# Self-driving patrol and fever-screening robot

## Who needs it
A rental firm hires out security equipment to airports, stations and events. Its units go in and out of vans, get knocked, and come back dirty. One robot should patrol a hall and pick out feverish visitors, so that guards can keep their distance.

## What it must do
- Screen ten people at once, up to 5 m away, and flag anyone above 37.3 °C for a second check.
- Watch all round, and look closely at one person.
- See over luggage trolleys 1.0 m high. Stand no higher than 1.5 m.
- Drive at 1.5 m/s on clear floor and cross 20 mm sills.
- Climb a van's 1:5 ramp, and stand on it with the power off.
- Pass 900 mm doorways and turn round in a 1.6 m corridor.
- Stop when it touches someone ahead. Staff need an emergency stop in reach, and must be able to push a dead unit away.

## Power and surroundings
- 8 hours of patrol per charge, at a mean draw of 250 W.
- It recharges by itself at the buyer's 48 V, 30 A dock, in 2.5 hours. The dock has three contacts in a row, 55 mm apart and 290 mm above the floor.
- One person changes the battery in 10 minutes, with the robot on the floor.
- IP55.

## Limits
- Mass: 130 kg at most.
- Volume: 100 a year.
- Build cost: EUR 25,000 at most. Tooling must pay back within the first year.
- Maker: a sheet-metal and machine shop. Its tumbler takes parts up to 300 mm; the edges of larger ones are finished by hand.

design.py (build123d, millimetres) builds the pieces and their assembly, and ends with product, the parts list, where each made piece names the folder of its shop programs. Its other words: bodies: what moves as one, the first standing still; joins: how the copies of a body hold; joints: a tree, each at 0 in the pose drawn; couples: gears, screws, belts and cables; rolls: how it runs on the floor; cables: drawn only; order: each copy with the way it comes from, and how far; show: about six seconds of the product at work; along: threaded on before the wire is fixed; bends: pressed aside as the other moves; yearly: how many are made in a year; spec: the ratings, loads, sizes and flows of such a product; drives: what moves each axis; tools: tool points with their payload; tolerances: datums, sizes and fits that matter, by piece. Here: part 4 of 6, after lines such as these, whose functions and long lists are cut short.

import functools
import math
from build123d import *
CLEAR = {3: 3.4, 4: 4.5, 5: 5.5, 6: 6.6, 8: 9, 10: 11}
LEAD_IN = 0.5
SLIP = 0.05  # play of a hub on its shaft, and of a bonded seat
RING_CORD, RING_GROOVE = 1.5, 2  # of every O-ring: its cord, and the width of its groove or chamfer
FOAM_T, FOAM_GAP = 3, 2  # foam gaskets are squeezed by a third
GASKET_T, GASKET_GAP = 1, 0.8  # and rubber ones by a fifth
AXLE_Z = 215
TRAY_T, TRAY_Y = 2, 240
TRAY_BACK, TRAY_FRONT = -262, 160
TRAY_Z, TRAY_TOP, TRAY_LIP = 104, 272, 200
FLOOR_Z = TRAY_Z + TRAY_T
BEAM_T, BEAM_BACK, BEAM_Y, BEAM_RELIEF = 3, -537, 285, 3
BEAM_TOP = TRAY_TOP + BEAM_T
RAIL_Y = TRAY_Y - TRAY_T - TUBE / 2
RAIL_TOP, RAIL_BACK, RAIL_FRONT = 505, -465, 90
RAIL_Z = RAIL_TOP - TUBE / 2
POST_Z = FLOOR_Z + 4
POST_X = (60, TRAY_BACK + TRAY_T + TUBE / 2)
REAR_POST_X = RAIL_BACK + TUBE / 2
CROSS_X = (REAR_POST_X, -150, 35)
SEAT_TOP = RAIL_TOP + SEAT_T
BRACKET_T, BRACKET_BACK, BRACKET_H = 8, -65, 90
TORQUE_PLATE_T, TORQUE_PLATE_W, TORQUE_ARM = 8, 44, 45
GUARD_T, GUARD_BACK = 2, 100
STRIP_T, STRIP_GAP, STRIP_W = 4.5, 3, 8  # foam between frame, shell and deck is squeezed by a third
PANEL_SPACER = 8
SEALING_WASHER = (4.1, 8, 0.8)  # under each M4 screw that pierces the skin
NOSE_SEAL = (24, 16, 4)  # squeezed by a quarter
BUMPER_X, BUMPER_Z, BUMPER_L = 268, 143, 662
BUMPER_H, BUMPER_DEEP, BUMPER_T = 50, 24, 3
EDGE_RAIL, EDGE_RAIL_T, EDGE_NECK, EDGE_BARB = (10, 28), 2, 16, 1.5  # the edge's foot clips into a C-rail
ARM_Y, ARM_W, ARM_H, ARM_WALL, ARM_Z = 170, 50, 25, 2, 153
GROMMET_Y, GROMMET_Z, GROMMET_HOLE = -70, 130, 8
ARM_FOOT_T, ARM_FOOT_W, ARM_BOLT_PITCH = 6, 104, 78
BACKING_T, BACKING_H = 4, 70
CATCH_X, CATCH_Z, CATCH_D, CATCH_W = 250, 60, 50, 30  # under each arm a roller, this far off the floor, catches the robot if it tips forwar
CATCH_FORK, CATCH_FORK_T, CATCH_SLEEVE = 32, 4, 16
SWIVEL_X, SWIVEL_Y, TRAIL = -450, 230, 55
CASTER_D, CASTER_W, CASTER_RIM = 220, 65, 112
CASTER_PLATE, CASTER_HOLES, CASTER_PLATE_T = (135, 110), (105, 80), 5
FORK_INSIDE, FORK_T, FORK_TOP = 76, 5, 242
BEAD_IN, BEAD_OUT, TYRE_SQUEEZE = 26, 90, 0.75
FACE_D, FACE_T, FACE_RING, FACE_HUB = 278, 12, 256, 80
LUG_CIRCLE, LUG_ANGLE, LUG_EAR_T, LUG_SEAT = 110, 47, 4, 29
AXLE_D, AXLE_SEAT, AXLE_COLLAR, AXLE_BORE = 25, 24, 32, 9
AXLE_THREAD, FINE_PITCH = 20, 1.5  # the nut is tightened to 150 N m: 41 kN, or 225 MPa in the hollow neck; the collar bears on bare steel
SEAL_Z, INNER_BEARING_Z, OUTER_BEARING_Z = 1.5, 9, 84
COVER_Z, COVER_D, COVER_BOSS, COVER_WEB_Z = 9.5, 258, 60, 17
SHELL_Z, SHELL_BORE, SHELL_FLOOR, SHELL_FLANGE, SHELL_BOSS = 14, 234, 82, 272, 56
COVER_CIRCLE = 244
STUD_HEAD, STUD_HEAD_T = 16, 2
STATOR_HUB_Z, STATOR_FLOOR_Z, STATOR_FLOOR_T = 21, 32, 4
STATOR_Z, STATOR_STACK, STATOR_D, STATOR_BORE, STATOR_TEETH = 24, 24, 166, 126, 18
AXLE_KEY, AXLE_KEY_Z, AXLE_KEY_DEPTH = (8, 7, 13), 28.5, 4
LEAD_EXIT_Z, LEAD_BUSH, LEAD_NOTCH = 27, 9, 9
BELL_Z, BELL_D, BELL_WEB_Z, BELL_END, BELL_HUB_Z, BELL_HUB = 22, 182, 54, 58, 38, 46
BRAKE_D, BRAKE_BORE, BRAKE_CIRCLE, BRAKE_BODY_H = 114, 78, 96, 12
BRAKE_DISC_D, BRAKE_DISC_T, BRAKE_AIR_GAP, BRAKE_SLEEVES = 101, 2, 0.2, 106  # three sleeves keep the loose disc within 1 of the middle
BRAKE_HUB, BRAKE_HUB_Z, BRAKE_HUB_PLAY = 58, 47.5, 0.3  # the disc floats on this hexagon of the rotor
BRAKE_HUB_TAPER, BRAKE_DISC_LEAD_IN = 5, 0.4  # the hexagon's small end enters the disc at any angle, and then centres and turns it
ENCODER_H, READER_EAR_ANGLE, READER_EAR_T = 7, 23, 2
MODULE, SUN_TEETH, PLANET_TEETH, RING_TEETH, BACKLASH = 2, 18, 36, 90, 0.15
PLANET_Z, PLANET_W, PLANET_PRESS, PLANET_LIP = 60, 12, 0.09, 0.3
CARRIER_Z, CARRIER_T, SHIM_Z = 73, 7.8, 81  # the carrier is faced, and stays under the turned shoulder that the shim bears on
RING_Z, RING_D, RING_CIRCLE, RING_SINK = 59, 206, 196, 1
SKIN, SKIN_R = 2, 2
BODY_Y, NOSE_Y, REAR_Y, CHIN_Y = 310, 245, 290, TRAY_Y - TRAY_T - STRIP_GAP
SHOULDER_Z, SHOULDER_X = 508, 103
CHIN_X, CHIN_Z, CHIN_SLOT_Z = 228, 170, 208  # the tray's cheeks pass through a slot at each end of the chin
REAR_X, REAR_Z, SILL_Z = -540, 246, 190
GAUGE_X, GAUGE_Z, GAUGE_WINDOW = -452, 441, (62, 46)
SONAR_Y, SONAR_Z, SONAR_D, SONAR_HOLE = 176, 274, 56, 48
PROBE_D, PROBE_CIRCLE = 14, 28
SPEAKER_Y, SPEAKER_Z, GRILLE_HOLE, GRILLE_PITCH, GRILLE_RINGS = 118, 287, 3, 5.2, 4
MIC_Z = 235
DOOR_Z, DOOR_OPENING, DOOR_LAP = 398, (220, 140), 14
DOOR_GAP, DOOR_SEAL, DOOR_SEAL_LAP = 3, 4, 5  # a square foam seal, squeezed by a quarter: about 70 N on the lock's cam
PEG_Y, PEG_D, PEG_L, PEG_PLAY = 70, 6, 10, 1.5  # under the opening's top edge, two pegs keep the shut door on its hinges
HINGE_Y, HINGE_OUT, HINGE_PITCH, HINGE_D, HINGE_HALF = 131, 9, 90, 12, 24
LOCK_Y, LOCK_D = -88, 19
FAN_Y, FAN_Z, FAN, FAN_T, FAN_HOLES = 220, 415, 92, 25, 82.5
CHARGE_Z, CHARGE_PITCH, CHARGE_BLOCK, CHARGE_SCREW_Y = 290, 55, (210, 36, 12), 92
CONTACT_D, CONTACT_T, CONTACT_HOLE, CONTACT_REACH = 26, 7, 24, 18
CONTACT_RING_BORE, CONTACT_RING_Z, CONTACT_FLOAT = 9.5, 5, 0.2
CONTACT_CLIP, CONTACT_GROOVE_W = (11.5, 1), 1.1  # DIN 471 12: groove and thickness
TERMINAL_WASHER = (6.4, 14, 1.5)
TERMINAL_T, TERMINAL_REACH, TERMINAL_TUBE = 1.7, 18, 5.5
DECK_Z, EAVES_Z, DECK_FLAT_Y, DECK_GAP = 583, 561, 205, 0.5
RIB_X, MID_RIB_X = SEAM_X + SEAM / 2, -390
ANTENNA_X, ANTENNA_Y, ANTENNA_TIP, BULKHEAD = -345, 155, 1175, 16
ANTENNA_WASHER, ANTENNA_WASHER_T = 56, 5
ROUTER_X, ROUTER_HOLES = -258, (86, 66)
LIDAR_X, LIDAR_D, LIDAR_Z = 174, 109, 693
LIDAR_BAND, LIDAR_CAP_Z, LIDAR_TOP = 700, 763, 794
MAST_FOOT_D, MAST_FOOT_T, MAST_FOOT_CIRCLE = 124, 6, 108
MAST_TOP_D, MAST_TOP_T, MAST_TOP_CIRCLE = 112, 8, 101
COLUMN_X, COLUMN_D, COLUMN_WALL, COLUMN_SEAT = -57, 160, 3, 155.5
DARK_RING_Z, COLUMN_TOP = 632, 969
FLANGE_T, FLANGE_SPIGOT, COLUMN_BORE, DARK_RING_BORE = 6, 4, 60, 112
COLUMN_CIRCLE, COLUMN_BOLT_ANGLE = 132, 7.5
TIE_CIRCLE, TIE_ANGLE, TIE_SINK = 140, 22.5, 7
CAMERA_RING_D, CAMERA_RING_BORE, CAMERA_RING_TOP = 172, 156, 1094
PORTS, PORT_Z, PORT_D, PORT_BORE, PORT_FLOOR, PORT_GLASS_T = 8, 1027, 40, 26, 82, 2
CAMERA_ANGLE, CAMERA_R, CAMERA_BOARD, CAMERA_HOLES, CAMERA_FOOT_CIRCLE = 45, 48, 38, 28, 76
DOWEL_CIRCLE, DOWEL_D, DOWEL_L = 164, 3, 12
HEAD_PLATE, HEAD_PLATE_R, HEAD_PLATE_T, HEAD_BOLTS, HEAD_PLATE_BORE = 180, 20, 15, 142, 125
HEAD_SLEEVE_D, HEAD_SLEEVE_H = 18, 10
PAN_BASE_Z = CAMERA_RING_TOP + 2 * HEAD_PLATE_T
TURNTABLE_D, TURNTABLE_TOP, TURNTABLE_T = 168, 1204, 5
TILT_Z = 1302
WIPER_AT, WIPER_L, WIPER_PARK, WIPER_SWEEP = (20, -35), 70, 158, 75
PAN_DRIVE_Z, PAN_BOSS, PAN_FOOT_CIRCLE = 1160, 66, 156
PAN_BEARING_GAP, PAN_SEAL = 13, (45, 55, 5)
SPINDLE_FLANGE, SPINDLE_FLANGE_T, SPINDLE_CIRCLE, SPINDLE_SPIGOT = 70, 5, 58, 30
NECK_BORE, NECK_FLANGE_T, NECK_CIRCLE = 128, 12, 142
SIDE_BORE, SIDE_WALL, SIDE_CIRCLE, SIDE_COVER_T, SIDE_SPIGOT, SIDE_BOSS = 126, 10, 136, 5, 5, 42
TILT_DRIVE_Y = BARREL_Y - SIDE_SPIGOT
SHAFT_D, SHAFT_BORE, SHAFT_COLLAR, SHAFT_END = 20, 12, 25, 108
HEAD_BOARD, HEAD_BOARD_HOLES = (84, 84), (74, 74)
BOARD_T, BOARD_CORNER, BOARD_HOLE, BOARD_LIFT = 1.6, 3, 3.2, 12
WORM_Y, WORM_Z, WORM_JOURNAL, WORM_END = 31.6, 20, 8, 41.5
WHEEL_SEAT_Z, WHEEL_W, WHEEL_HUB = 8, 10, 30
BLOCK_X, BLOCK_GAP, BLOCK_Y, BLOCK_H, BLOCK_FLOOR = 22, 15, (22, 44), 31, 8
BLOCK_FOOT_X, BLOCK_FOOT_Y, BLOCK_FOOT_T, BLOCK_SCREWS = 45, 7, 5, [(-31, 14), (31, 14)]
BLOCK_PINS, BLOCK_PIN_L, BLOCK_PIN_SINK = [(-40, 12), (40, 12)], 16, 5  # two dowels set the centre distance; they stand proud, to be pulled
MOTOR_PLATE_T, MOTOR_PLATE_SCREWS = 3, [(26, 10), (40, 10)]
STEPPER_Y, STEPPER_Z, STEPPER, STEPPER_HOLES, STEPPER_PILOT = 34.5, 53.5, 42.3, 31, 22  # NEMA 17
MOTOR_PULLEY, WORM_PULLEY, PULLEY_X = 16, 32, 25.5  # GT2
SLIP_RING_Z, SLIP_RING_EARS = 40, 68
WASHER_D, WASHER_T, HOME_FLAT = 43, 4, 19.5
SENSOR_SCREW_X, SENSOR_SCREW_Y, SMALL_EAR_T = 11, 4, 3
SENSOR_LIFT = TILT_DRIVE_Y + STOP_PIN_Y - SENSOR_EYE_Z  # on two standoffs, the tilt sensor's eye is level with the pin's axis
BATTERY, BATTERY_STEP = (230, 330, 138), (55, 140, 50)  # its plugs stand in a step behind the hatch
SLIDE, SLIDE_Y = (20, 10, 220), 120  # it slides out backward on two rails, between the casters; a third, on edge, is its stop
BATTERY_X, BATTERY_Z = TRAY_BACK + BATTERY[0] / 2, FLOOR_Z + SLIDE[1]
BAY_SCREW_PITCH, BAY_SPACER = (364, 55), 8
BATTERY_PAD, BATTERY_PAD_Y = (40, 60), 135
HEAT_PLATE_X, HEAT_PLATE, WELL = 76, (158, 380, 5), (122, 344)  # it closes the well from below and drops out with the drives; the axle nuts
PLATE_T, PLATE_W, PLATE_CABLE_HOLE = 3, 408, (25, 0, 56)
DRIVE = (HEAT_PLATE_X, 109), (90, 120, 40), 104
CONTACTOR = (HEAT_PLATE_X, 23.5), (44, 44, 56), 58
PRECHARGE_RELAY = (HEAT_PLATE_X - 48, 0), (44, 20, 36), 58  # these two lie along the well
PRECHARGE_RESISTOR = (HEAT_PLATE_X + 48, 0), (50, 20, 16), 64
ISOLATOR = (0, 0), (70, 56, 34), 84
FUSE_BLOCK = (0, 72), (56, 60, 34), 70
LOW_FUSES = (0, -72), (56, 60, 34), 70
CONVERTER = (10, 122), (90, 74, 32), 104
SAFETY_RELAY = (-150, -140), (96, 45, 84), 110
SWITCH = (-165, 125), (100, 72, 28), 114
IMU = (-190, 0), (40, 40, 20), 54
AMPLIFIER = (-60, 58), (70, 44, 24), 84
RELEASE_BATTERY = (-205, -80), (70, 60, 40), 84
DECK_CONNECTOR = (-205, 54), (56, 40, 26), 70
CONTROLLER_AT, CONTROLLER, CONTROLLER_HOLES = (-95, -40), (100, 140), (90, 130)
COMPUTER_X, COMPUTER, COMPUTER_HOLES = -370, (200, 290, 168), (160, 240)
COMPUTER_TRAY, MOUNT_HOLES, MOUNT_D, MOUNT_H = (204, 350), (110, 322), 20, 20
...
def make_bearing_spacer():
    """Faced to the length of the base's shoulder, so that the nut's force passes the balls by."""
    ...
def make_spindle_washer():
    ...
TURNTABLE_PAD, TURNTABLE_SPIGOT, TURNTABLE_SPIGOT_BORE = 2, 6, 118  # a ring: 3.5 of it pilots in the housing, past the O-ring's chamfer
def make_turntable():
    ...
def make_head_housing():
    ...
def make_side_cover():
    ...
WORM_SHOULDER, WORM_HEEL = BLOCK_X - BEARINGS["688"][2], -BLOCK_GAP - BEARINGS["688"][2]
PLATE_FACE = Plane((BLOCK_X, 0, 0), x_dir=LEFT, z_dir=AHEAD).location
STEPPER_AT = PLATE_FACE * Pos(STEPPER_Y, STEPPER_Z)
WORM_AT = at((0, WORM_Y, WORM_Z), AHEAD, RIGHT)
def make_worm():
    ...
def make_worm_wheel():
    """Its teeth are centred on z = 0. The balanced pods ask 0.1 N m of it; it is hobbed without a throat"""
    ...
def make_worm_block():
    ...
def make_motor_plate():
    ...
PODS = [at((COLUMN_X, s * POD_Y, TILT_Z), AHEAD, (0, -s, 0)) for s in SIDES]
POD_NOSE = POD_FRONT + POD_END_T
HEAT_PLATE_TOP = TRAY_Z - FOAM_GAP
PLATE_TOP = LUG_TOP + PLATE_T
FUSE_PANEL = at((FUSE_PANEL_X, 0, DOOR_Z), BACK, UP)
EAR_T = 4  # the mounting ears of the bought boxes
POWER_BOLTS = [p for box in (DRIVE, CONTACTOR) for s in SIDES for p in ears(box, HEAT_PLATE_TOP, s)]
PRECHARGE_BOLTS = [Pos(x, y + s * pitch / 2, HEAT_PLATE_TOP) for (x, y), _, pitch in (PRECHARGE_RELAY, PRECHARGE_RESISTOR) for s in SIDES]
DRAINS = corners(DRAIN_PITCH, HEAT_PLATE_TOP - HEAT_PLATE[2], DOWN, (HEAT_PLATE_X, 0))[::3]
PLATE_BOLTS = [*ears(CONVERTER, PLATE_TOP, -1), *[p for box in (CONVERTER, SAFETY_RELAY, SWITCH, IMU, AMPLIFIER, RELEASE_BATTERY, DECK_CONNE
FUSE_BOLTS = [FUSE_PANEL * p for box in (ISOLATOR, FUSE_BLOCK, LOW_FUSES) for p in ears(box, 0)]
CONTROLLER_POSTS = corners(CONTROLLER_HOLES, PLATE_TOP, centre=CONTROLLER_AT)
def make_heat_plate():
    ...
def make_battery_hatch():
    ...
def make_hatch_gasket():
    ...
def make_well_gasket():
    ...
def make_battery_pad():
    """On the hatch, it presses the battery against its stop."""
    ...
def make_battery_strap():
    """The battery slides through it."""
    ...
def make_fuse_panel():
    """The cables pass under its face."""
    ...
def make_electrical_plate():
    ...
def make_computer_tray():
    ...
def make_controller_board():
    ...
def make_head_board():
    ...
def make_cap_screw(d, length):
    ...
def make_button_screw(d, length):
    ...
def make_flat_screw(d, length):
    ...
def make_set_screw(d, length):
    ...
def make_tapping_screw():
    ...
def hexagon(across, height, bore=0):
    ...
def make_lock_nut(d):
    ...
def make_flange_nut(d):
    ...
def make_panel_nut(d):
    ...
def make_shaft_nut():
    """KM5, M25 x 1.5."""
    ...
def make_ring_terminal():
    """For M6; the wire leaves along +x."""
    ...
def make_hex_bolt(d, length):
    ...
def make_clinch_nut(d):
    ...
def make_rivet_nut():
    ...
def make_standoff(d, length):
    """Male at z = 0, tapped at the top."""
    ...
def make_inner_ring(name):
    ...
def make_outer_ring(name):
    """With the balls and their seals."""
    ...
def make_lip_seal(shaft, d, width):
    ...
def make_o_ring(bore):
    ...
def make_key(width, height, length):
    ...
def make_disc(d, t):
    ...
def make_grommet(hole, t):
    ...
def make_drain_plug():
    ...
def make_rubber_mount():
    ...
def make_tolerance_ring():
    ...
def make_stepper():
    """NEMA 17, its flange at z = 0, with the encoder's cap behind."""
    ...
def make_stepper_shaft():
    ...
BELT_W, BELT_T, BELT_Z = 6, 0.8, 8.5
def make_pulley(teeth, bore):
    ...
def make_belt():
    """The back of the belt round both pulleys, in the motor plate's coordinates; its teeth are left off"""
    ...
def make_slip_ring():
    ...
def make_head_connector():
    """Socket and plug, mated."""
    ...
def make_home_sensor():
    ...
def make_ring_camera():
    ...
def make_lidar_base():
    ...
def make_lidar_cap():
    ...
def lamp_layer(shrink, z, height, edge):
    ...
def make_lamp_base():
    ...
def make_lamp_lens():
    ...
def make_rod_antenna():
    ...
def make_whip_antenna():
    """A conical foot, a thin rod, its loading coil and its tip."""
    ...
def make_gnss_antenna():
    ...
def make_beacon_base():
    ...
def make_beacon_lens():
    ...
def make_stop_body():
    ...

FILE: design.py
def make_key_switch():
    with BuildPart() as switch:
        add(make_stop_body())
        revolve(half_section((0, 11), (19, 11), (19, 18, 1), (0, 18)), Axis.Z)  # the lock's cylinder
        with Locations((0, 0, 18)):
            Box(1.5, 8, 16, align=HIGH, mode=Mode.SUBTRACT)
    return switch.part


def make_stop_head():
    with BuildPart() as head:
        revolve(half_section((0, 11), (18, 11), (18, 20), (40, 24), (40, 34), (28, 38), (0, 39)), Axis.Z)
    return head.part


@functools.cache
def make_sonar_sleeve():
    with BuildPart() as holder:
        revolve(half_section((0, -16), (SONAR_HOLE - 1, -16), (SONAR_HOLE + 1.6, -SKIN), (SONAR_HOLE + 0.2, -SKIN), (SONAR_HOLE + 0.2, 0), (SONAR_D, 0), (SONAR_D, 3, 2), (0, 3)), Axis.Z)
        drill(PROBE_D, 19, circle_of(PROBE_CIRCLE, 4, 3, 30))
    return holder.part


@functools.cache
def make_sonar_probes():
    """Four transducers on their driver."""
    with BuildPart() as probes:
        with Locations(*circle_of(PROBE_CIRCLE, 4, -16, 30)):
            Cylinder(PROBE_D / 2, 20, align=LOW)
        chamfer(probes.edges().group_by(Axis.Z)[-1], 1.5)
        with Locations((0, 0, -16)):
            Cylinder(22, 6, align=HIGH)
    return probes.part


def make_speaker():
    with BuildPart() as speaker:
        revolve(half_section((50, 0), (50, 3), (44, 3), (28, 14), (32, 14), (32, 24), (0, 24), (0, 8), (16, 10), (42, 0)), Axis.Z)
    return speaker.part


def make_gauge():
    with BuildPart() as gauge:
        Box(GAUGE_WINDOW[0] + 14, GAUGE_WINDOW[1] + 14, 16, align=LOW)
        with BuildSketch():
            RectangleRounded(*(v - 0.6 for v in GAUGE_WINDOW), 2)
        extrude(amount=-SKIN)
    return gauge.part


@functools.cache
def make_fan():
    with BuildPart() as fan:
        with BuildSketch():
            RectangleRounded(FAN, FAN, 5)
            Circle(FAN / 2 - 2, mode=Mode.SUBTRACT)
            Circle(17)
        extrude(amount=FAN_T)
        with Locations(*[Rot(0, 0, k * 360 / 7) * Pos(29, 0, 12) * Rot(35, 0, 0) for k in range(7)]):
            Box(27, 20, 1.2)
        with Locations((0, 0, FAN_T)):
            Box(FAN - 2, 4, 2, align=HIGH)
        drill(4, FAN_T, corners((FAN_HOLES, FAN_HOLES), FAN_T))
    return fan.part


@functools.cache
def make_fan_louvre():
    with BuildPart() as louvre:
        with BuildSketch():
            RectangleRounded(FAN + 6, FAN + 6, 6)
            RectangleRounded(68, 76, 3, mode=Mode.SUBTRACT)
        extrude(amount=8)
        with Locations(*[Pos(0, k * 10, 4) * Rot(45, 0, 0) for k in range(-3, 4)]):
            Box(70, 1.2, 9)
        drill(CLEAR[5], 8, corners((FAN_HOLES, FAN_HOLES), 8))
    return louvre.part


def make_hinge_pin_half():
    """About the pin, y toward the rear panel."""
    with BuildPart() as half:
        Cylinder(HINGE_D / 2, HINGE_HALF, align=HIGH)
        Box(8, HINGE_OUT, HINGE_HALF, align=(Align.CENTER, Align.MIN, Align.MAX))
        Cylinder(3, 14, align=LOW)
    return half.part


def make_hinge_socket_half():
    gap = HINGE_Y - DOOR_SIZE[0] / 2
    with BuildPart() as half:
        Cylinder(HINGE_D / 2, HINGE_HALF, align=LOW)
        with Locations((0, HINGE_OUT - DOOR_GAP - SKIN, 0)):
            Box(gap + 8, 4, HINGE_HALF, align=(Align.MIN, Align.MAX, Align.MIN))
        drill(6.1, 15, [at((0, 0, 0), DOWN)])
    return half.part


def make_lock_barrel():
    with BuildPart() as barrel:
        revolve(half_section((12.1, 4), (23, 4, 2), (23, 0), (LOCK_D, 0), (LOCK_D, -12), (12.1, -12)), Axis.Z)
    return barrel.part


def make_lock_plug():
    with BuildPart() as plug:
        revolve(half_section((0, 4), (12, 4), (12, -12.2), (8, -12.2), (8, -15), (0, -15)), Axis.Z)
        with Locations((0, 0, 4)):
            Box(1.5, 7, 8, mode=Mode.SUBTRACT)
    return plug.part


def make_lock_cam():
    with BuildPart() as cam:
        with BuildSketch(Plane.XY.offset(-14.7)):
            with Locations((14, 0)):
                SlotCenterToCenter(28, 16)
            Circle(4, mode=Mode.SUBTRACT)
        extrude(amount=2.5)
        panel = -2 * SKIN - DOOR_GAP
        with Locations((28, 0, panel - 2)):
            Cylinder(7.5, 4, align=HIGH)
            Cone(7.5, 1.5, 2, align=LOW)  # the ramp draws the door in, and bears behind the rear panel
    return cam.part


def boxed_unit(box, fins=0):
    """A bought electrical box with an ear at each end and a row of terminals, or fins, on its top."""
    _, (length, width, height), pitch = box
    with BuildPart() as unit:
        Box(length, width, height, align=LOW)
        fillet(unit.edges().filter_by(Axis.Z), 3)
        with BuildSketch():
            RectangleRounded(pitch + 12, min(width, 40) - 6, 3)
        extrude(amount=EAR_T)
        drill(CLEAR[4], EAR_T, [Pos(s * pitch / 2, 0, EAR_T) for s in SIDES])
        with Locations((0, 0, height)):
            if fins:
                with GridLocations(length / (fins + 1), 0, fins, 1):
                    Box(4, width, 16, mode=Mode.SUBTRACT)
            else:
                with GridLocations(12, 0, int(length // 14), 1):
                    Box(8, 10, 6, mode=Mode.SUBTRACT)
    return unit.part


def make_battery():
    length, _, height = BATTERY
    with BuildPart() as battery:
        Box(*BATTERY, align=LOW)
        fillet(battery.edges().filter_by(Axis.X), 3)
        chamfer(battery.faces().sort_by(Axis.X)[-1].edges(), 2)
        with Locations((-length / 2, 0, height)):
            Box(*BATTERY_STEP, align=(Align.MIN, Align.CENTER, Align.MAX), mode=Mode.SUBTRACT)  # power, charge and CAN sockets
        with Locations(at((-length / 2, 0, 44), BACK)):
            Box(120, 64, 36, align=HIGH, mode=Mode.SUBTRACT)
            Box(120, 14, 12, align=HIGH)  # the handle
    return battery.part


def make_computer():
    length, width, height = COMPUTER
    with BuildPart() as computer:
        Box(length, width, height, align=LOW)
        with Locations((0, 0, height)):
            with GridLocations(16, 0, 12, 1):
                Box(9, width, 30, mode=Mode.SUBTRACT)  # the fins run from the inlet's side to the outlet's
        with Locations((length / 2, 0, 110)):
            with GridLocations(0, 26, 1, 8):
                Box(6, 16, 14, mode=Mode.SUBTRACT)  # sockets
        drill(4, 8, corners(COMPUTER_HOLES, 0, DOWN))
    return computer.part


def make_router():
    with BuildPart() as router:
        Box(ROUTER_HOLES[0] + 24, ROUTER_HOLES[1] + 24, 30, align=HIGH)
        fillet(router.edges().filter_by(Axis.Z), 5)
        drill(4, 8, corners(ROUTER_HOLES))
    return router.part


# ======== Places of the copies: the right side comes first
FLIP = Rot(180, 0, 0)
ON_WASHER = Pos(0, 0, SEALING_WASHER[2])


def up(z):
    return Pos(0, 0, z)


def column(z, angle=0):
    return Pos(COLUMN_X, 0, z) * Rot(0, 0, angle)


def on(frames, *places):
    """Each of these places in each of these frames."""
    return [frame * place for frame in frames for place in places]


def box_at(box, z, side=1):
    return Pos(box[0][0], side * box[0][1], z)


BRACKETS = [at((0, s * (TRAY_Y - TRAY_T), AXLE_Z), (0, -s, 0), AHEAD) for s in SIDES]
SWIVELS = [Pos(SWIVEL_X, s * SWIVEL_Y) for s in SIDES]
CASTER_AXLES = on(SWIVELS, at((-TRAIL, 0, CASTER_D / 2), LEFT))
CATCH_AXLES = [at((CATCH_X, s * ARM_Y, CATCH_Z + CATCH_D / 2), (0, s, 0)) for s in SIDES]
CATCH_BOLTS = on(CATCH_AXLES, up(CATCH_HALF))
PLANET_AXES = on(WHEELS, *PLANETS)
ROTOR_BEARINGS = on(WHEELS, up(BELL_HUB_Z), up(BELL_HUB_Z + BEARINGS["6805"][2]))
INSIDE = up(-SKIN) * FLIP  # on the back of a panel
FAN_PLACES = on([REAR.location], *FANS)  # left, then right
FAN_WAYS = [up(FAN_T) * FLIP, Pos()]  # the left one blows out, the right one in
CHARGER = REAR.location * Pos(0, CHARGE_Z, GASKET_GAP)
TERMINALS = [CHARGER * p * up(-CONTACT_REACH) * FLIP * Rot(0, 0, turn) for p, turn in zip(CONTACTS, (180, 0, 0))]
LAMP_BASES = on(LAMPS, up(GASKET_GAP))
DOOR = REAR.location * Pos(0, DOOR_Z)
LOCK = DOOR * Pos(-LOCK_Y, 0, DOOR_GAP + SKIN)
PEGS = [DOOR * Pos(s * PEG_Y, (DOOR_OPENING[1] - PEG_D) / 2 - PEG_PLAY, DOOR_GAP) * FLIP for s in SIDES]
HINGES = [at((REAR_X - SKIN - HINGE_OUT, HINGE_Y, DOOR_Z + k * HINGE_PITCH / 2), UP, RIGHT) for k in SIDES]
LIDAR = Pos(LIDAR_X, 0)
CAMERAS = on([column(COLUMN_TOP, CAMERA_ANGLE)], *CAMERA_PLACES)
WINDOWS = on([column(CAMERA_RING_Z)], *PORT_PLACES)
PAN_BEARINGS = on([PAN_DRIVE], up(-BEARINGS["6808"][2]), up(PAN_BEARING_TOP))
COVERS = [at((COLUMN_X, -TILT_DRIVE_Y, TILT_Z), LEFT, AHEAD), TILT_DRIVE]
COVER_FACE = -SIDE_SPIGOT - SIDE_COVER_T
TILT_BEARINGS = on(COVERS, up(WHEEL_SEAT_Z - BEARINGS["6804"][2]))
WORMS, STEPPERS = on(DRIVES, WORM_AT), on(DRIVES, STEPPER_AT)
WORM_BEARINGS = on(WORMS, up(WORM_HEEL), up(WORM_SHOULDER))
MOTOR_PULLEYS, WORM_PULLEYS = on(STEPPERS, up(PULLEY_X - BLOCK_X)), on(WORMS, up(PULLEY_X))
HEAD_BOARD_POSTS = on([column(TURNTABLE_TOP + TURNTABLE_PAD)], *corners(HEAD_BOARD_HOLES))
HEAD_BOARD_Z = TURNTABLE_TOP + TURNTABLE_PAD + BOARD_LIFT
HOME_SENSORS = [PAN_DRIVE * PAN_SENSOR, COVERS[0] * TILT_SENSOR * up(SENSOR_LIFT)]
WIPER = PODS[0] * Pos(*WIPER_AT)
WIPER_ARM = WIPER * up(POD_NOSE) * Rot(0, 0, WIPER_PARK)
WHEEL_SEATS = [PAN_DRIVE * up(2 * WORM_Z) * Rot(0, 180, 0), TILT_DRIVE]
HEAD_BOLT_PLACES = corners((HEAD_BOLTS, HEAD_BOLTS), PAN_BASE_Z, centre=(COLUMN_X, 0))
BATTERY_FRONT = BATTERY_X + BATTERY[0] / 2
SLIDES = [*[at((BATTERY_FRONT - 5, s * SLIDE_Y, FLOOR_Z + SLIDE[1] / 2), BACK) for s in SIDES], at((BATTERY_FRONT + SLIDE[1] / 2, -SLIDE[2] / 2, FLOOR_Z + SLIDE[0] / 2), LEFT, UP)]

if __name__ == "__main__":
    assembly = Compound(children=[
        # Frame, bumper and casters
        Pos() * make_tray(),  # Tray-1
        Pos() * make_caster_beam(),  # Caster beam-1
        *[Pos(x, s * RAIL_Y, POST_Z) * make_post() for s in SIDES for x in POST_X],  # Post
        *[Pos(REAR_POST_X, s * RAIL_Y, BEAM_TOP) * make_rear_post() for s in SIDES],  # Rear post
        *[at((RAIL_BACK, s * RAIL_Y, RAIL_Z), AHEAD) * make_rail() for s in SIDES],  # Rail
        *[at((x, -CROSS_L / 2, RAIL_Z), LEFT) * make_cross_member() for x in CROSS_X],  # Cross member
        column(RAIL_TOP) * make_column_seat(),  # Column seat-1
        *[p * make_axle_bracket() for p in BRACKETS],  # Axle bracket
        *[p * make_lug() for p in LUGS],  # Lug
        *[p * make_battery_rail() for p in SLIDES],  # Battery rail
        *[p * up(RAIL_TOP - SHOULDER_Z) * make_rivet_nut() for p in HOOD_BOLTS],  # Rivet nut
        *[p * up(-TRAY_T) * FLIP * make_clinch_nut(5) for p in GUARD_BOLTS],  # Guard nut
        *[p * up(-TRAY_T) * FLIP * make_clinch_nut(5) for p in [*BAY_BOLTS, *WELL_BOLTS]],  # Hatch nut
        *[p * up(BEAM_Y - BEAM_T - REAR_Y) * FLIP * make_clinch_nut(4) for p in SIDE_BOLTS],  # Tab nut
        *[at((0, s * (TRAY_Y + GUARD_T / 2) + GUARD_T / 2, 0), RIGHT) * make_guard() for s in SIDES],  # Guard
        *[p * up(GUARD_T) * make_button_screw(5, 8) for p in GUARD_BOLTS],  # Guard screw
        up(BEAM_TOP) * make_beam_seal(),  # Beam seal-1
        *[at((0, s * (TRAY_Y + STRIP_T / 2) + STRIP_T / 2, 0), RIGHT) * make_side_seal() for s in SIDES],  # Side seal
        *[at((0, s * (TRAY_Y - TRAY_T - STRIP_T / 2) + STRIP_T / 2, 0), RIGHT) * make_cheek_seal() for s in SIDES],  # Cheek seal
        at((TRAY_FRONT, 0, CHIN_Z + SKIN / 2), AHEAD) * make_chin_seal(),  # Chin seal-1
        *[at((TRAY_FRONT, s * ARM_Y, BUMPER_Z), AHEAD) * make_bumper_foot() for s in SIDES],  # Bumper foot
        *[at((TRAY_FRONT + ARM_FOOT_T, s * ARM_Y, ARM_Z), AHEAD) * make_bumper_arm() for s in SIDES],  # Bumper arm
        Pos(BUMPER_X, 0, BUMPER_Z) * make_bumper_carrier(),  # Bumper carrier-1
        EDGE_AT * make_edge_rail(),  # Edge rail-1
        *[EDGE_AT * p * up(-BUMPER_T) * FLIP * make_clinch_nut(4) for p in EDGE_HOLES],  # Rail nut
        *[EDGE_AT * p * up(EDGE_RAIL_T) * make_button_screw(4, 8) for p in EDGE_HOLES],  # Rail screw
        EDGE_AT * make_safety_edge(),  # Safety edge-1
        *[Pos(CATCH_X, s * ARM_Y, ARM_Z - ARM_H / 2) * make_catch_fork() for s in SIDES],  # Catch fork
        *[p * up(-CATCH_W / 2) * sleeve(CATCH_SLEEVE + 0.1, CATCH_D, CATCH_W) for p in CATCH_AXLES],  # Catch roller
        *[p * up(-CATCH_W / 2 - 1) * sleeve(10.5, CATCH_SLEEVE, CATCH_W + 2) for p in CATCH_AXLES],  # Catch sleeve
        *[p * make_hex_bolt(10, 55) for p in CATCH_BOLTS],  # Catch bolt
        *[p * up(-2 * CATCH_HALF) * FLIP * make_lock_nut(10) for p in CATCH_BOLTS],  # Catch nut
        *[p * up(ARM_FOOT_T) * make_cap_screw(8, 20) for p in BUMPER_BOLTS],  # Bumper bolt
        *[at((TRAY_FRONT - TRAY_T, s * ARM_Y, BUMPER_Z), BACK, (0, s, 0)) * make_backing_plate() for s in SIDES],  # Backing plate
        *[p * up(-TRAY_T - BACKING_T) * FLIP * hexagon(14, 6.5, 8) for p in BUMPER_BOLTS],  # Bumper nut
        GROMMET * make_grommet(GROMMET_HOLE, TRAY_T),  # Grommet-1
        *[p * up(TRAY_TOP) * make_caster_plate() for p in SWIVELS],  # Caster plate
        *[p * up(FORK_TOP) * make_caster_fork() for p in SWIVELS],  # Caster fork
        *[p * make_caster_rim() for p in CASTER_AXLES],  # Caster rim
        *[p * make_caster_tyre() for p in CASTER_AXLES],  # Caster tyre
        *[p * make_hex_bolt(10, 25) for p in CASTER_BOLTS],  # Caster bolt
        *[p * up(-BEAM_T - CASTER_PLATE_T) * FLIP * make_lock_nut(10) for p in CASTER_BOLTS],  # Caster nut
        # Hub motors and wheels
        *[p * make_axle() for p in WHEELS],  # Axle
        *[p * up(BRACKET_T) * make_torque_plate() for p in BRACKETS],  # Torque plate
        *[p * Pos(-TORQUE_ARM, 0, BRACKET_T + TORQUE_PLATE_T) * make_cap_screw(8, 16) for p in BRACKETS],  # Torque screw
        *[p * up(BRACKET_T + TORQUE_PLATE_T) * make_flange_nut(AXLE_THREAD) for p in BRACKETS],  # Axle nut
        *[p * make_hub_cover() for p in WHEELS],  # Hub cover
        *[p * up(SEAL_Z) * make_lip_seal(AXLE_COLLAR, BEARINGS["6005"][1], 7) for p in WHEELS],  # Hub seal
        *[p * up(INNER_BEARING_Z) * make_inner_ring("6005") for p in WHEELS],  # Cover bearing inner
        *[p * up(INNER_BEARING_Z) * make_outer_ring("6005") for p in WHEELS],  # Cover bearing outer
        *[p * up(SHELL_Z + RING_CORD / 2) * make_o_ring(SHELL_BORE) for p in WHEELS],  # Cover O-ring
        *[p * make_flat_screw(5, 12) for p in on(WHEELS, *circle_of(COVER_CIRCLE, 6, COVER_Z, 0, DOWN))],  # Cover screw
        *[p * Pos(AXLE_D / 2 - AXLE_KEY_DEPTH, 0, AXLE_KEY_Z) * make_key(*AXLE_KEY) for p in WHEELS],  # Axle key
        *[p * make_stator_carrier() for p in WHEELS],  # Stator carrier
        *[p * STATOR_LEAD * up(-5.5) * sleeve(8, LEAD_BUSH - SLIP, 7) for p in WHEELS],  # Lead bush
        *[p * up(STATOR_Z) * make_stator_core() for p in WHEELS],  # Stator core
        *[p * up(STATOR_Z) * make_stator_winding() for p in WHEELS],  # Stator winding
        *[p * up(STATOR_FLOOR_TOP) * make_brake_magnet() for p in WHEELS],  # Brake magnet
        *[p * make_cap_screw(4, 10) for p in on(WHEELS, *circle_of(BRAKE_CIRCLE, 3, STATOR_FLOOR_Z, 0, DOWN))],  # Brake screw
        *[p * up(STATOR_FLOOR_TOP) * make_encoder_reader() for p in WHEELS],  # Encoder reader
        *[p * up(STATOR_FLOOR_TOP + READER_EAR_T) * make_button_screw(3, 6) for p in on(WHEELS, *READER_EARS)],  # Reader screw
        *[p * up(STATOR_FLOOR_TOP) * sleeve(AXLE_D + 0.1, 29, BELL_HUB_Z - STATOR_FLOOR_TOP) for p in WHEELS],  # Rotor shim
        *[p * make_inner_ring("6805") for p in ROTOR_BEARINGS],  # Rotor bearing inner
        *[p * make_outer_ring("6805") for p in ROTOR_BEARINGS],  # Rotor bearing outer
        *[p * make_rotor_bell() for p in WHEELS],  # Rotor bell
        *[p * up(STATOR_Z) * make_rotor_magnets() for p in WHEELS],  # Rotor magnets
        *[p * up(STATOR_FLOOR_TOP + BRAKE_BODY_H + BRAKE_AIR_GAP / 2) * make_brake_disc() for p in WHEELS],  # Brake disc
        *[p * up(BELL_HUB_Z + LEAD_IN) * sleeve(BELL_HUB + 0.05, 56, BRAKE_HUB_Z - BRAKE_HUB_TAPER - BELL_HUB_Z - LEAD_IN) for p in WHEELS],  # Encoder ring
        *[p * up(BELL_END) * Rot(0, 0, 180 / SUN_TEETH) * make_sun_gear() for p in WHEELS],  # Sun gear
        *[p * up(CARRIER_Z) * make_planet_carrier() for p in WHEELS],  # Planet carrier
        *[p * up(PLANET_BEARING_Z) * make_planet_pin() for p in PLANET_AXES],  # Planet pin
        *[p * up(PLANET_BEARING_Z) * make_inner_ring("6000") for p in PLANET_AXES],  # Planet bearing inner
        *[p * up(PLANET_BEARING_Z) * make_outer_ring("6000") for p in PLANET_AXES],  # Planet bearing outer
        *[p * up(PLANET_Z) * make_planet() for p in PLANET_AXES],  # Planet
        *[p * up(SHIM_Z) * sleeve(BEARINGS["6004"][0] + 0.1, 27, OUTER_BEARING_Z - SHIM_Z) for p in WHEELS],  # Carrier shim
        *[p * make_hub_shell() for p in WHEELS],  # Hub shell
        *[p * up(RING_Z) * make_ring_gear() for p in WHEELS],  # Ring gear
        *[p * make_cap_screw(4, 30) for p in on(WHEELS, *circle_of(RING_CIRCLE, 6, RING_Z, 30, DOWN))],  # Ring screw
        *[p * up(SHELL_FLOOR + STUD_HEAD_T) * make_wheel_stud() for p in on(WHEELS, *LUG_PLACES)],  # Wheel stud
        *[p * up(OUTER_BEARING_Z) * make_inner_ring("6004") for p in WHEELS],  # Shell bearing inner
        *[p * up(OUTER_BEARING_Z) * make_outer_ring("6004") for p in WHEELS],  # Shell bearing outer
        *[p * make_circlip() for p in [*on(WHEELS, up(CIRCLIP_Z)), PAN_DRIVE * up(PAN_CIRCLIP_Z)]],  # Circlip
        *[p * up((BEAD_IN + BEAD_OUT) / 2) * make_tyre() for p in WHEELS],  # Tyre
        *[p * up(BEAD_OUT) * make_wheel_face() for p in WHEELS],  # Wheel face
        *[p * up(BEAD_OUT + LUG_EAR_T) * make_flange_nut(10) for p in on(WHEELS, *LUG_PLACES)],  # Lug nut
        *[p * up(BEAD_OUT + FACE_T) * make_hub_cap() for p in WHEELS],  # Hub cap
        # Electrics
        Pos() * make_heat_plate(),  # Heat plate-1
        WELL_AT * up(FOAM_GAP - FOAM_T) * make_well_gasket(),  # Well gasket-1
        *[p * up(FOAM_GAP + HEAT_PLATE[2]) * make_button_screw(5, 12) for p in WELL_BOLTS],  # Heat plate screw
        *[p * make_drain_plug() for p in DRAINS],  # Drain plug
        *[box_at(DRIVE, HEAT_PLATE_TOP, s) * boxed_unit(DRIVE) for s in SIDES],  # Motor drive
        *[box_at(CONTACTOR, HEAT_PLATE_TOP, s) * boxed_unit(CONTACTOR) for s in SIDES],  # Contactor
        box_at(PRECHARGE_RELAY, HEAT_PLATE_TOP) * Rot(0, 0, 90) * boxed_unit(PRECHARGE_RELAY),  # Precharge relay-1
        box_at(PRECHARGE_RESISTOR, HEAT_PLATE_TOP) * Rot(0, 0, 90) * boxed_unit(PRECHARGE_RESISTOR),  # Precharge resistor-1
        Pos() * make_fuse_panel(),  # Fuse panel-1
        *[p * INSIDE * make_clinch_nut(4) for p in FUSE_BOLTS],  # Fuse panel nut
        *[p * up(SKIN) * make_cap_screw(4, 8) for p in FUSE_FOOT_BOLTS],  # Fuse panel screw

        FUSE_PANEL * box_at(ISOLATOR, 0) * boxed_unit(ISOLATOR),  # Isolator-1
        FUSE_PANEL * box_at(FUSE_BLOCK, 0) * boxed_unit(FUSE_BLOCK),  # Fuse block-1
        FUSE_PANEL * box_at(LOW_FUSES, 0) * boxed_unit(LOW_FUSES),  # Low-voltage fuse block-1
        *[p * up(EAR_T) * make_cap_screw(4, 8) for p in [*FUSE_BOLTS, *POWER_BOLTS, *PRECHARGE_BOLTS]],  # Box screw
        BAY_AT * up(FOAM_GAP) * make_battery_hatch(),  # Battery hatch-1
        BAY_AT * up(FOAM_GAP - FOAM_T) * make_hatch_gasket(),  # Hatch gasket-1
        *[BAY_AT * Pos(s * BATTERY_PAD_Y, 0, FOAM_GAP) * make_battery_pad() for s in SIDES],  # Battery pad
        *[p * sleeve(5.3, BAY_SPACER, FOAM_GAP) for p in [*BAY_BOLTS, *WELL_BOLTS]],  # Hatch spacer
        *[p * up(FOAM_GAP + SKIN) * make_button_screw(5, 10) for p in BAY_BOLTS],  # Hatch screw
        *[STRAP_AT * p * up(-TRAY_T) * make_disc(6, 15) for p in STRAP_STUDS],  # Strap stud
        Pos(BATTERY_X, 0, BATTERY_Z) * make_battery(),  # Battery-1
        STRAP_AT * make_battery_strap(),  # Battery strap-1
        *[STRAP_AT * p * up(SKIN) * make_lock_nut(6) for p in STRAP_STUDS],  # Strap nut
        Pos() * make_electrical_plate(),  # Electrical plate-1
        Pos(*PLATE_CABLE_HOLE[:2], PLATE_TOP) * make_grommet(PLATE_CABLE_HOLE[2], PLATE_T),  # Plate grommet-1
        *[p * up(-PLATE_T) * FLIP * make_clinch_nut(4) for p in [*PLATE_BOLTS, *FUSE_FOOT_BOLTS]],  # Unit nut
        *[p * up(EAR_T) * make_cap_screw(4, 10) for p in PLATE_BOLTS],  # Unit screw
        *[p * up(PLATE_T) * make_cap_screw(5, 10) for p in LUGS],  # Plate screw
        box_at(CONVERTER, PLATE_TOP, -1) * boxed_unit(CONVERTER, 7),  # Converter 12 V-1
        box_at(CONVERTER, PLATE_TOP) * boxed_unit(CONVERTER, 7),  # Converter 24 V-1
        box_at(SAFETY_RELAY, PLATE_TOP) * boxed_unit(SAFETY_RELAY),  # Safety relay-1
        box_at(SWITCH, PLATE_TOP) * boxed_unit(SWITCH),  # Ethernet switch-1
        box_at(IMU, PLATE_TOP) * boxed_unit(IMU),  # Inertial unit-1
        box_at(AMPLIFIER, PLATE_TOP) * boxed_unit(AMPLIFIER),  # Amplifier-1
        box_at(RELEASE_BATTERY, PLATE_TOP) * boxed_unit(RELEASE_BATTERY),  # Release battery-1
        box_at(DECK_CONNECTOR, PLATE_TOP) * boxed_unit(DECK_CONNECTOR),  # Deck connector-1
        *[p * make_standoff(3, BOARD_LIFT) for p in [*CONTROLLER_POSTS, *HEAD_BOARD_POSTS]],  # Board standoff
        Pos(*CONTROLLER_AT, PLATE_TOP + BOARD_LIFT) * make_controller_board(),  # Controller board-1
        *[p * up(BOARD_LIFT + BOARD_T) * make_cap_screw(3, 6) for p in [*CONTROLLER_POSTS, *HEAD_BOARD_POSTS]],  # Board screw
        *[p * make_rubber_mount() for p in MOUNTS],  # Rubber mount
        *[p * up(-BEAM_T) * FLIP * make_lock_nut(6) for p in MOUNTS],  # Mount nut
        Pos(COMPUTER_X, 0, COMPUTER_Z - SKIN) * make_computer_tray(),  # Computer tray-1
        *[p * up(MOUNT_H + SKIN) * make_cap_screw(6, 10) for p in MOUNTS],  # Mount screw
        Pos(COMPUTER_X, 0, COMPUTER_Z) * make_computer(),  # Computer-1
        *[p * make_cap_screw(4, 8) for p in corners(COMPUTER_HOLES, COMPUTER_Z - SKIN, DOWN, (COMPUTER_X, 0))],  # Computer screw
        # Body shell and what it carries
        Pos() * make_hood(),  # Hood-1
        Pos() * make_right_side(),  # Right side-1
        Pos() * make_left_side(),  # Left side-1
        REAR.location * make_rear_panel(),  # Rear panel-1
        Pos() * make_pedestal_wall(),  # Pedestal wall-1
        LIDAR * up(SHOULDER_Z) * make_pedestal_top(),  # Pedestal top-1
        *[Pos(0, y) * make_side_coaming() for y in (SKIN - 2 * (BODY_Y - COAMING_IN), 0)],  # Side coaming
        Pos() * make_rear_coaming(),  # Rear coaming-1
        Pos() * make_front_coaming(),  # Front coaming-1
        *[p * INSIDE * make_clinch_nut(4) for p in COAMING_EARS],  # Coaming nut
        *[p * INSIDE * sleeve(4.3, PANEL_SPACER, STRIP_GAP) for p in [*DECK_BOLTS, *SIDE_BOLTS]],  # Panel spacer
        *[NOSE.location * Pos(s * (NOSE_Y - SKIN - NOSE_SEAL[0] / 2), CHIN_SLOT_Z, -SKIN) * make_nose_seal() for s in SIDES],  # Nose seal
        *[p * make_button_screw(5, 16) for p in HOOD_BOLTS],  # Hood screw
        *[p * sleeve(*SEALING_WASHER) for p in [*DECK_BOLTS, *SIDE_BOLTS, *ROUTER_BOLTS]],  # Sealing washer
        *[p * ON_WASHER * make_button_screw(4, 10) for p in SIDE_BOLTS],  # Side screw
        *[p * make_sonar_sleeve() for p in SONARS],  # Sonar sleeve
        *[p * make_sonar_probes() for p in SONARS],  # Sonar probes
        *[NOSE.location * Pos(s * SPEAKER_Y, SPEAKER_Z) * INSIDE * make_speaker() for s in SIDES],  # Speaker
        NOSE.location * Pos(0, MIC_Z) * INSIDE * make_disc(9.7, 5),  # Microphone-1
        at((GAUGE_X, SKIN - REAR_Y, GAUGE_Z), LEFT) * make_gauge(),  # Battery gauge-1
        *[p * INSIDE * way * make_fan() for p, way in zip(FAN_PLACES, FAN_WAYS)],  # Fan
        *[p * make_fan_louvre() for p in FAN_PLACES],  # Fan louvre
        *[p * make_tapping_screw() for p in on(FAN_PLACES, *corners((FAN_HOLES, FAN_HOLES), 8))],  # Fan screw
        CHARGER * make_charge_block(),  # Charge block-1
        CHARGER * up(-GASKET_GAP) * make_charge_gasket(),  # Charge gasket-1
        *[p * make_charge_contact() for p in on([CHARGER], *CONTACTS)],  # Charge contact
        *[p * up(CONTACT_RING_Z) * make_o_ring(CONTACT_RING_BORE) for p in on([CHARGER], *CONTACTS)],  # Contact O-ring
        *[p * up(-CONTACT_FLOAT) * FLIP * make_circlip(*CONTACT_CLIP) for p in on([CHARGER], *CONTACTS)],  # Contact circlip
        *[p * make_ring_terminal() for p in TERMINALS],  # Ring terminal
        *[p * up(TERMINAL_T) * sleeve(*TERMINAL_WASHER) for p in TERMINALS],  # Terminal washer
        *[p * up(TERMINAL_T + TERMINAL_WASHER[2]) * make_button_screw(6, 12) for p in TERMINALS],  # Terminal screw
        *[p * up(-GASKET_GAP) * INSIDE * make_clinch_nut(5) for p in on([CHARGER], *CHARGE_SCREWS)],  # Charge block nut
        *[p * up(CHARGE_BLOCK[2]) * make_button_screw(5, 20) for p in on([CHARGER], *CHARGE_SCREWS)],  # Charge block screw
        DOOR * up(DOOR_GAP) * make_door(),  # Door-1
        *[p * make_disc(PEG_D, PEG_L) for p in PEGS],  # Door peg
        DOOR * up(DOOR_GAP - DOOR_SEAL) * make_door_gasket(),  # Door gasket-1
        *[p * make_hinge_pin_half() for p in HINGES],  # Hinge pin half
        *[p * make_hinge_socket_half() for p in HINGES],  # Hinge socket half
        LOCK * make_lock_barrel(),  # Lock barrel-1
        LOCK * make_lock_plug(),  # Lock plug-1
        LOCK * INSIDE * make_panel_nut(LOCK_D),  # Lock nut-1
        LOCK * make_lock_cam(),  # Lock cam-1
        # Deck
        Pos() * make_deck_gasket(),  # Deck gasket-1
        Pos() * make_plinth(),  # Plinth-1
        Pos() * make_plinth_front(),  # Plinth front-1
        Pos() * make_deck(),  # Deck-1
        Pos() * make_deck_back(),  # Deck back-1
        *[Pos(x, 0) * make_seam_rib() for x in (RIB_X, RIB_X - FOAM_GAP - SKIN, MID_RIB_X)],  # Seam rib
        Pos(RIB_X - FOAM_T, 0) * make_seam_gasket(),  # Seam gasket-1
        column(DECK_Z - SKIN - STRIP_T) * make_column_collar(),  # Column collar-1
        *[p * ON_WASHER * make_button_screw(4, 10) for p in DECK_BOLTS],  # Deck screw
        *[p * make_lamp_gasket() for p in LAMPS],  # Lamp gasket
        *[p * make_lamp_base() for p in LAMP_BASES],  # Lamp base
        *[p * lamp_layer(2, 5, 10, 1) for p in LAMP_BASES],  # Lamp reflector
        LAMP_BASES[0] * make_lamp_lens(),  # Blue lens-1
        LAMP_BASES[1] * make_lamp_lens(),  # Red lens-1
        *[p * INSIDE * make_lock_nut(5) for p in on(LAMPS, *LAMP_STUDS)],  # Lamp nut
        *[p * make_rod_antenna() for p in BULKHEADS[:2]],  # Rod antenna
        BULKHEADS[2] * make_gnss_antenna(),  # Satellite antenna-1
        BULKHEADS[3] * make_whip_antenna(),  # Whip antenna-1
        BULKHEADS[4] * make_beacon_base(),  # Beacon base-1
        BULKHEADS[4] * up(11) * make_beacon_lens(),  # Beacon lens-1
        *[p * INSIDE * sleeve(BULKHEAD + 1.5, ANTENNA_WASHER, ANTENNA_WASHER_T) for p in BULKHEADS[:2]],  # Antenna washer
        *[p * INSIDE * up(t) * make_panel_nut(BULKHEAD) for p, t in zip(BULKHEADS, (ANTENNA_WASHER_T, ANTENNA_WASHER_T, 0, 0, 0))],  # Bulkhead nut
        *[p * make_stop_body() for p in STOPS],  # Stop switch
        *[p * make_stop_head() for p in STOPS],  # Stop button
        *[p * INSIDE * make_panel_nut(22) for p in STOPS],  # Stop nut
        RESET * make_stop_body(),  # Reset button-1
        RESET * INSIDE * make_panel_nut(22),  # Reset nut-1
        RELEASE * make_key_switch(),  # Release key switch-1
        RELEASE * INSIDE * make_panel_nut(22),  # Release nut-1
        Pos(ROUTER_X, 0, DECK_Z - SKIN) * make_router(),  # Router-1
        *[p * ON_WASHER * make_button_screw(4, 8) for p in ROUTER_BOLTS],  # Router screw
        # Lidar
        LIDAR * up(SHOULDER_Z) * make_post_gasket(),  # Post gasket-1
        LIDAR * up(MAST_FOOT_Z) * make_post_foot(),  # Post foot-1
        LIDAR * up(MAST_FOOT_Z + MAST_FOOT_T) * make_lidar_post(),  # Lidar post-1
        LIDAR * up(LIDAR_Z - MAST_TOP_T) * make_lidar_seat(),  # Lidar seat-1
        *[LIDAR * p * make_button_screw(5, 12) for p in circle_of(MAST_FOOT_CIRCLE, 4, MAST_FOOT_Z + MAST_FOOT_T)],  # Post screw
        LIDAR * up(LIDAR_Z) * make_lidar_base(),  # Lidar base-1
        LIDAR * up(LIDAR_BAND) * make_disc(LIDAR_D, LIDAR_CAP_Z - LIDAR_BAND),  # Lidar window-1
        LIDAR * up(LIDAR_CAP_Z) * make_lidar_cap(),  # Lidar cap-1
        LIDAR * up(LIDAR_TOP - 2) * make_disc(84, 2),  # Lidar lid-1
        *[LIDAR * p * make_cap_screw(4, 12) for p in circle_of(MAST_TOP_CIRCLE, 4, LIDAR_Z - MAST_TOP_T, 45, DOWN)],  # Lidar screw
        # Column and camera ring
        *[p * make_column_ring() for p in (column(SEAT_TOP, COLUMN_BOLT_ANGLE), column(COLUMN_FOOT_Z, COLUMN_BOLT_ANGLE) * FLIP)],  # Column ring
        column(SEAT_TOP + FLANGE_T) * make_column_base(),  # Column base-1
        column(COLUMN_FOOT_Z) * make_column_foot(),  # Column foot-1
        column(COLUMN_FOOT_Z + FLANGE_T) * make_column(),  # Column-1
        column(COLUMN_TOP) * FLIP * make_column_top(),  # Column top-1
        *[column(COLUMN_FOOT_Z) * p * make_cap_screw(8, 150) for p in circle_of(COLUMN_CIRCLE, 6, FLANGE_H, COLUMN_BOLT_ANGLE)],  # Column bolt
        column(COLUMN_TOP, CAMERA_ANGLE) * make_camera_carrier(),  # Camera carrier-1
        *[column(COLUMN_TOP) * p * make_cap_screw(4, 10) for p in circle_of(CAMERA_FOOT_CIRCLE, 2, SKIN)],  # Carrier screw
        *[p * make_ring_camera() for p in CAMERAS],  # Ring camera
        *[p * INSIDE * make_cap_screw(3, 8) for p in on(CAMERAS, *CAMERA_SCREWS)],  # Ring camera screw
        column(CAMERA_RING_Z) * make_camera_ring(),  # Camera ring-1
        *[p * make_disc(PORT_D - 0.4, PORT_GLASS_T) for p in WINDOWS[1::2]],  # Port glass
        *[p * make_disc(PORT_D - 0.4, PORT_GLASS_T) for p in WINDOWS[::2]],  # Thermometer window
        *[p * up(-0.5) * FLIP * make_disc(PORT_BORE - 0.1, 12) for p in WINDOWS[::2]],  # Thermometer
        *[column(CAMERA_RING_TOP) * p * make_disc(DOWEL_D, DOWEL_L) for p in circle_of(DOWEL_CIRCLE, 2, -DOWEL_L / 2 - 1)],  # Dowel
        column(CAMERA_RING_TOP) * make_head_flange(),  # Head flange-1
        *[column(CAMERA_RING_TOP) * p * make_cap_screw(6, 140) for p in circle_of(TIE_CIRCLE, 4, HEAD_PLATE_T - TIE_SINK, TIE_ANGLE)],  # Tie bolt
        # Pan axis
        column(PAN_BASE_Z - HEAD_PLATE_T) * make_head_foot(),  # Head foot-1
        *[p * sleeve(8.4, HEAD_SLEEVE_D, HEAD_SLEEVE_H) for p in HEAD_BOLT_PLACES],  # Head sleeve
        *[p * up(HEAD_SLEEVE_H) * make_cap_screw(8, 35) for p in HEAD_BOLT_PLACES],  # Head bolt
        *[column(PAN_BASE_Z) * p * make_flat_screw(5, 25) for p in circle_of(PAN_FOOT_CIRCLE, 4, -HEAD_PLATE_T, 45, DOWN)],  # Foot screw
        PAN_DRIVE * make_pan_base(),  # Pan base-1
        *[p * make_inner_ring("6808") for p in PAN_BEARINGS],  # Pan bearing inner
        *[p * make_outer_ring("6808") for p in PAN_BEARINGS],  # Pan bearing outer
        PAN_DRIVE * up(PAN_BEARING_TOP + BEARINGS["6808"][2]) * make_bearing_spacer(),  # Bearing spacer-1
        PAN_DRIVE * up(PAN_BEARING_TOP - PAN_SEAL[2]) * make_lip_seal(*PAN_SEAL),  # Pan seal-1
        PAN_DRIVE * make_pan_spindle(),  # Pan spindle-1
        PAN_DRIVE * make_spindle_washer(),  # Spindle washer-1
        PAN_DRIVE * up(WASHER_T) * make_shaft_nut(),  # Spindle nut-1
        *[PAN_DRIVE * p * make_standoff(4, SLIP_RING_Z) for p in SLIP_RING_POSTS],  # Slip ring standoff
        PAN_DRIVE * up(SLIP_RING_Z) * make_slip_ring(),  # Slip ring-1
        PAN_DRIVE * up(SLIP_RING_Z - 0.1) * FLIP * sleeve(8, SHAFT_BORE - SLIP, 10),  # Slip ring rotor-1
        *[PAN_DRIVE * p * up(SLIP_RING_Z + 3) * make_cap_screw(4, 8) for p in SLIP_RING_POSTS],  # Slip ring screw
        PAN_DRIVE * CONNECTOR_AT * make_head_connector(),  # Head connector-1
        *[PAN_DRIVE * CONNECTOR_AT * p * up(SMALL_EAR_T) * make_cap_screw(3, 8) for p in CONNECTOR_EARS],  # Connector screw
        column(TURNTABLE_TOP) * make_turntable(),  # Turntable-1
        *[column(TURNTABLE_TOP) * p * make_cap_screw(5, 12) for p in circle_of(SPINDLE_CIRCLE, 4, TURNTABLE_PAD)],  # Spindle screw
        column(HEAD_BOARD_Z) * make_head_board(),  # Head board-1
        column(TILT_Z) * make_head_housing(),  # Head housing-1
        column(TURNTABLE_TOP + RING_CORD / 2) * make_o_ring(NECK_BORE),  # Neck O-ring-1
        *[column(TURNTABLE_TOP) * p * make_cap_screw(5, 12) for p in circle_of(NECK_CIRCLE, 4, -TURNTABLE_T, 45, DOWN)],  # Neck screw
        # Worm drives: pan, then tilt
        *[p * make_worm_block() for p in DRIVES],  # Worm block
        *[p * up(BLOCK_FOOT_T) * make_cap_screw(4, 10) for p in on(DRIVES, *BLOCK_BOLTS)],  # Block screw
        *[p * up(-BLOCK_PIN_SINK) * make_disc(DOWEL_D, BLOCK_PIN_L) for p in on(DRIVES, *BLOCK_DOWELS)],  # Block dowel
        *[p * make_inner_ring("688") for p in WORM_BEARINGS],  # Worm bearing inner
        *[p * make_outer_ring("688") for p in WORM_BEARINGS],  # Worm bearing outer
        *[p * make_worm() for p in WORMS],  # Worm
        *[p * up(WORM_Z) * make_worm_wheel() for p in WHEEL_SEATS],  # Worm wheel
        *[p * up(WHEEL_SEAT_Z) * make_tolerance_ring() for p in WHEEL_SEATS],  # Tolerance ring
        *[p * PLATE_FACE * make_motor_plate() for p in DRIVES],  # Motor plate
        *[p * PLATE_FACE * Pos(*q, MOTOR_PLATE_T) * make_cap_screw(3, 8) for p in DRIVES for q in MOTOR_PLATE_SCREWS],  # Motor plate screw
        *[p * make_stepper() for p in STEPPERS],  # Stepper
        *[p * make_stepper_shaft() for p in STEPPERS],  # Stepper shaft
        *[p * make_cap_screw(3, 6) for p in on(STEPPERS, *corners((STEPPER_HOLES, STEPPER_HOLES), MOTOR_PLATE_T))],  # Stepper screw
        *[p * make_pulley(MOTOR_PULLEY, 5) for p in MOTOR_PULLEYS],  # Motor pulley
        *[p * make_pulley(WORM_PULLEY, WORM_JOURNAL) for p in WORM_PULLEYS],  # Worm pulley
        *[p * make_set_screw(3, 4) for p in [*on(MOTOR_PULLEYS, at((6, 0, 3.5), AHEAD)), *on(WORM_PULLEYS, at((7.5, 0, 3.5), AHEAD))]],  # Pulley screw
        *[p * PLATE_FACE * up(PULLEY_X - BLOCK_X + BELT_Z) * make_belt() for p in DRIVES],  # Belt
        *[COVERS[0] * TILT_SENSOR * p * make_standoff(3, SENSOR_LIFT) for p in SENSOR_EARS],  # Sensor standoff
        *[p * make_home_sensor() for p in HOME_SENSORS],  # Home sensor
        *[p * up(SMALL_EAR_T) * make_cap_screw(3, 8) for p in on(HOME_SENSORS, *SENSOR_EARS)],  # Sensor screw
        # Tilt axis and pods
        *[p * make_side_cover() for p in COVERS],  # Side cover
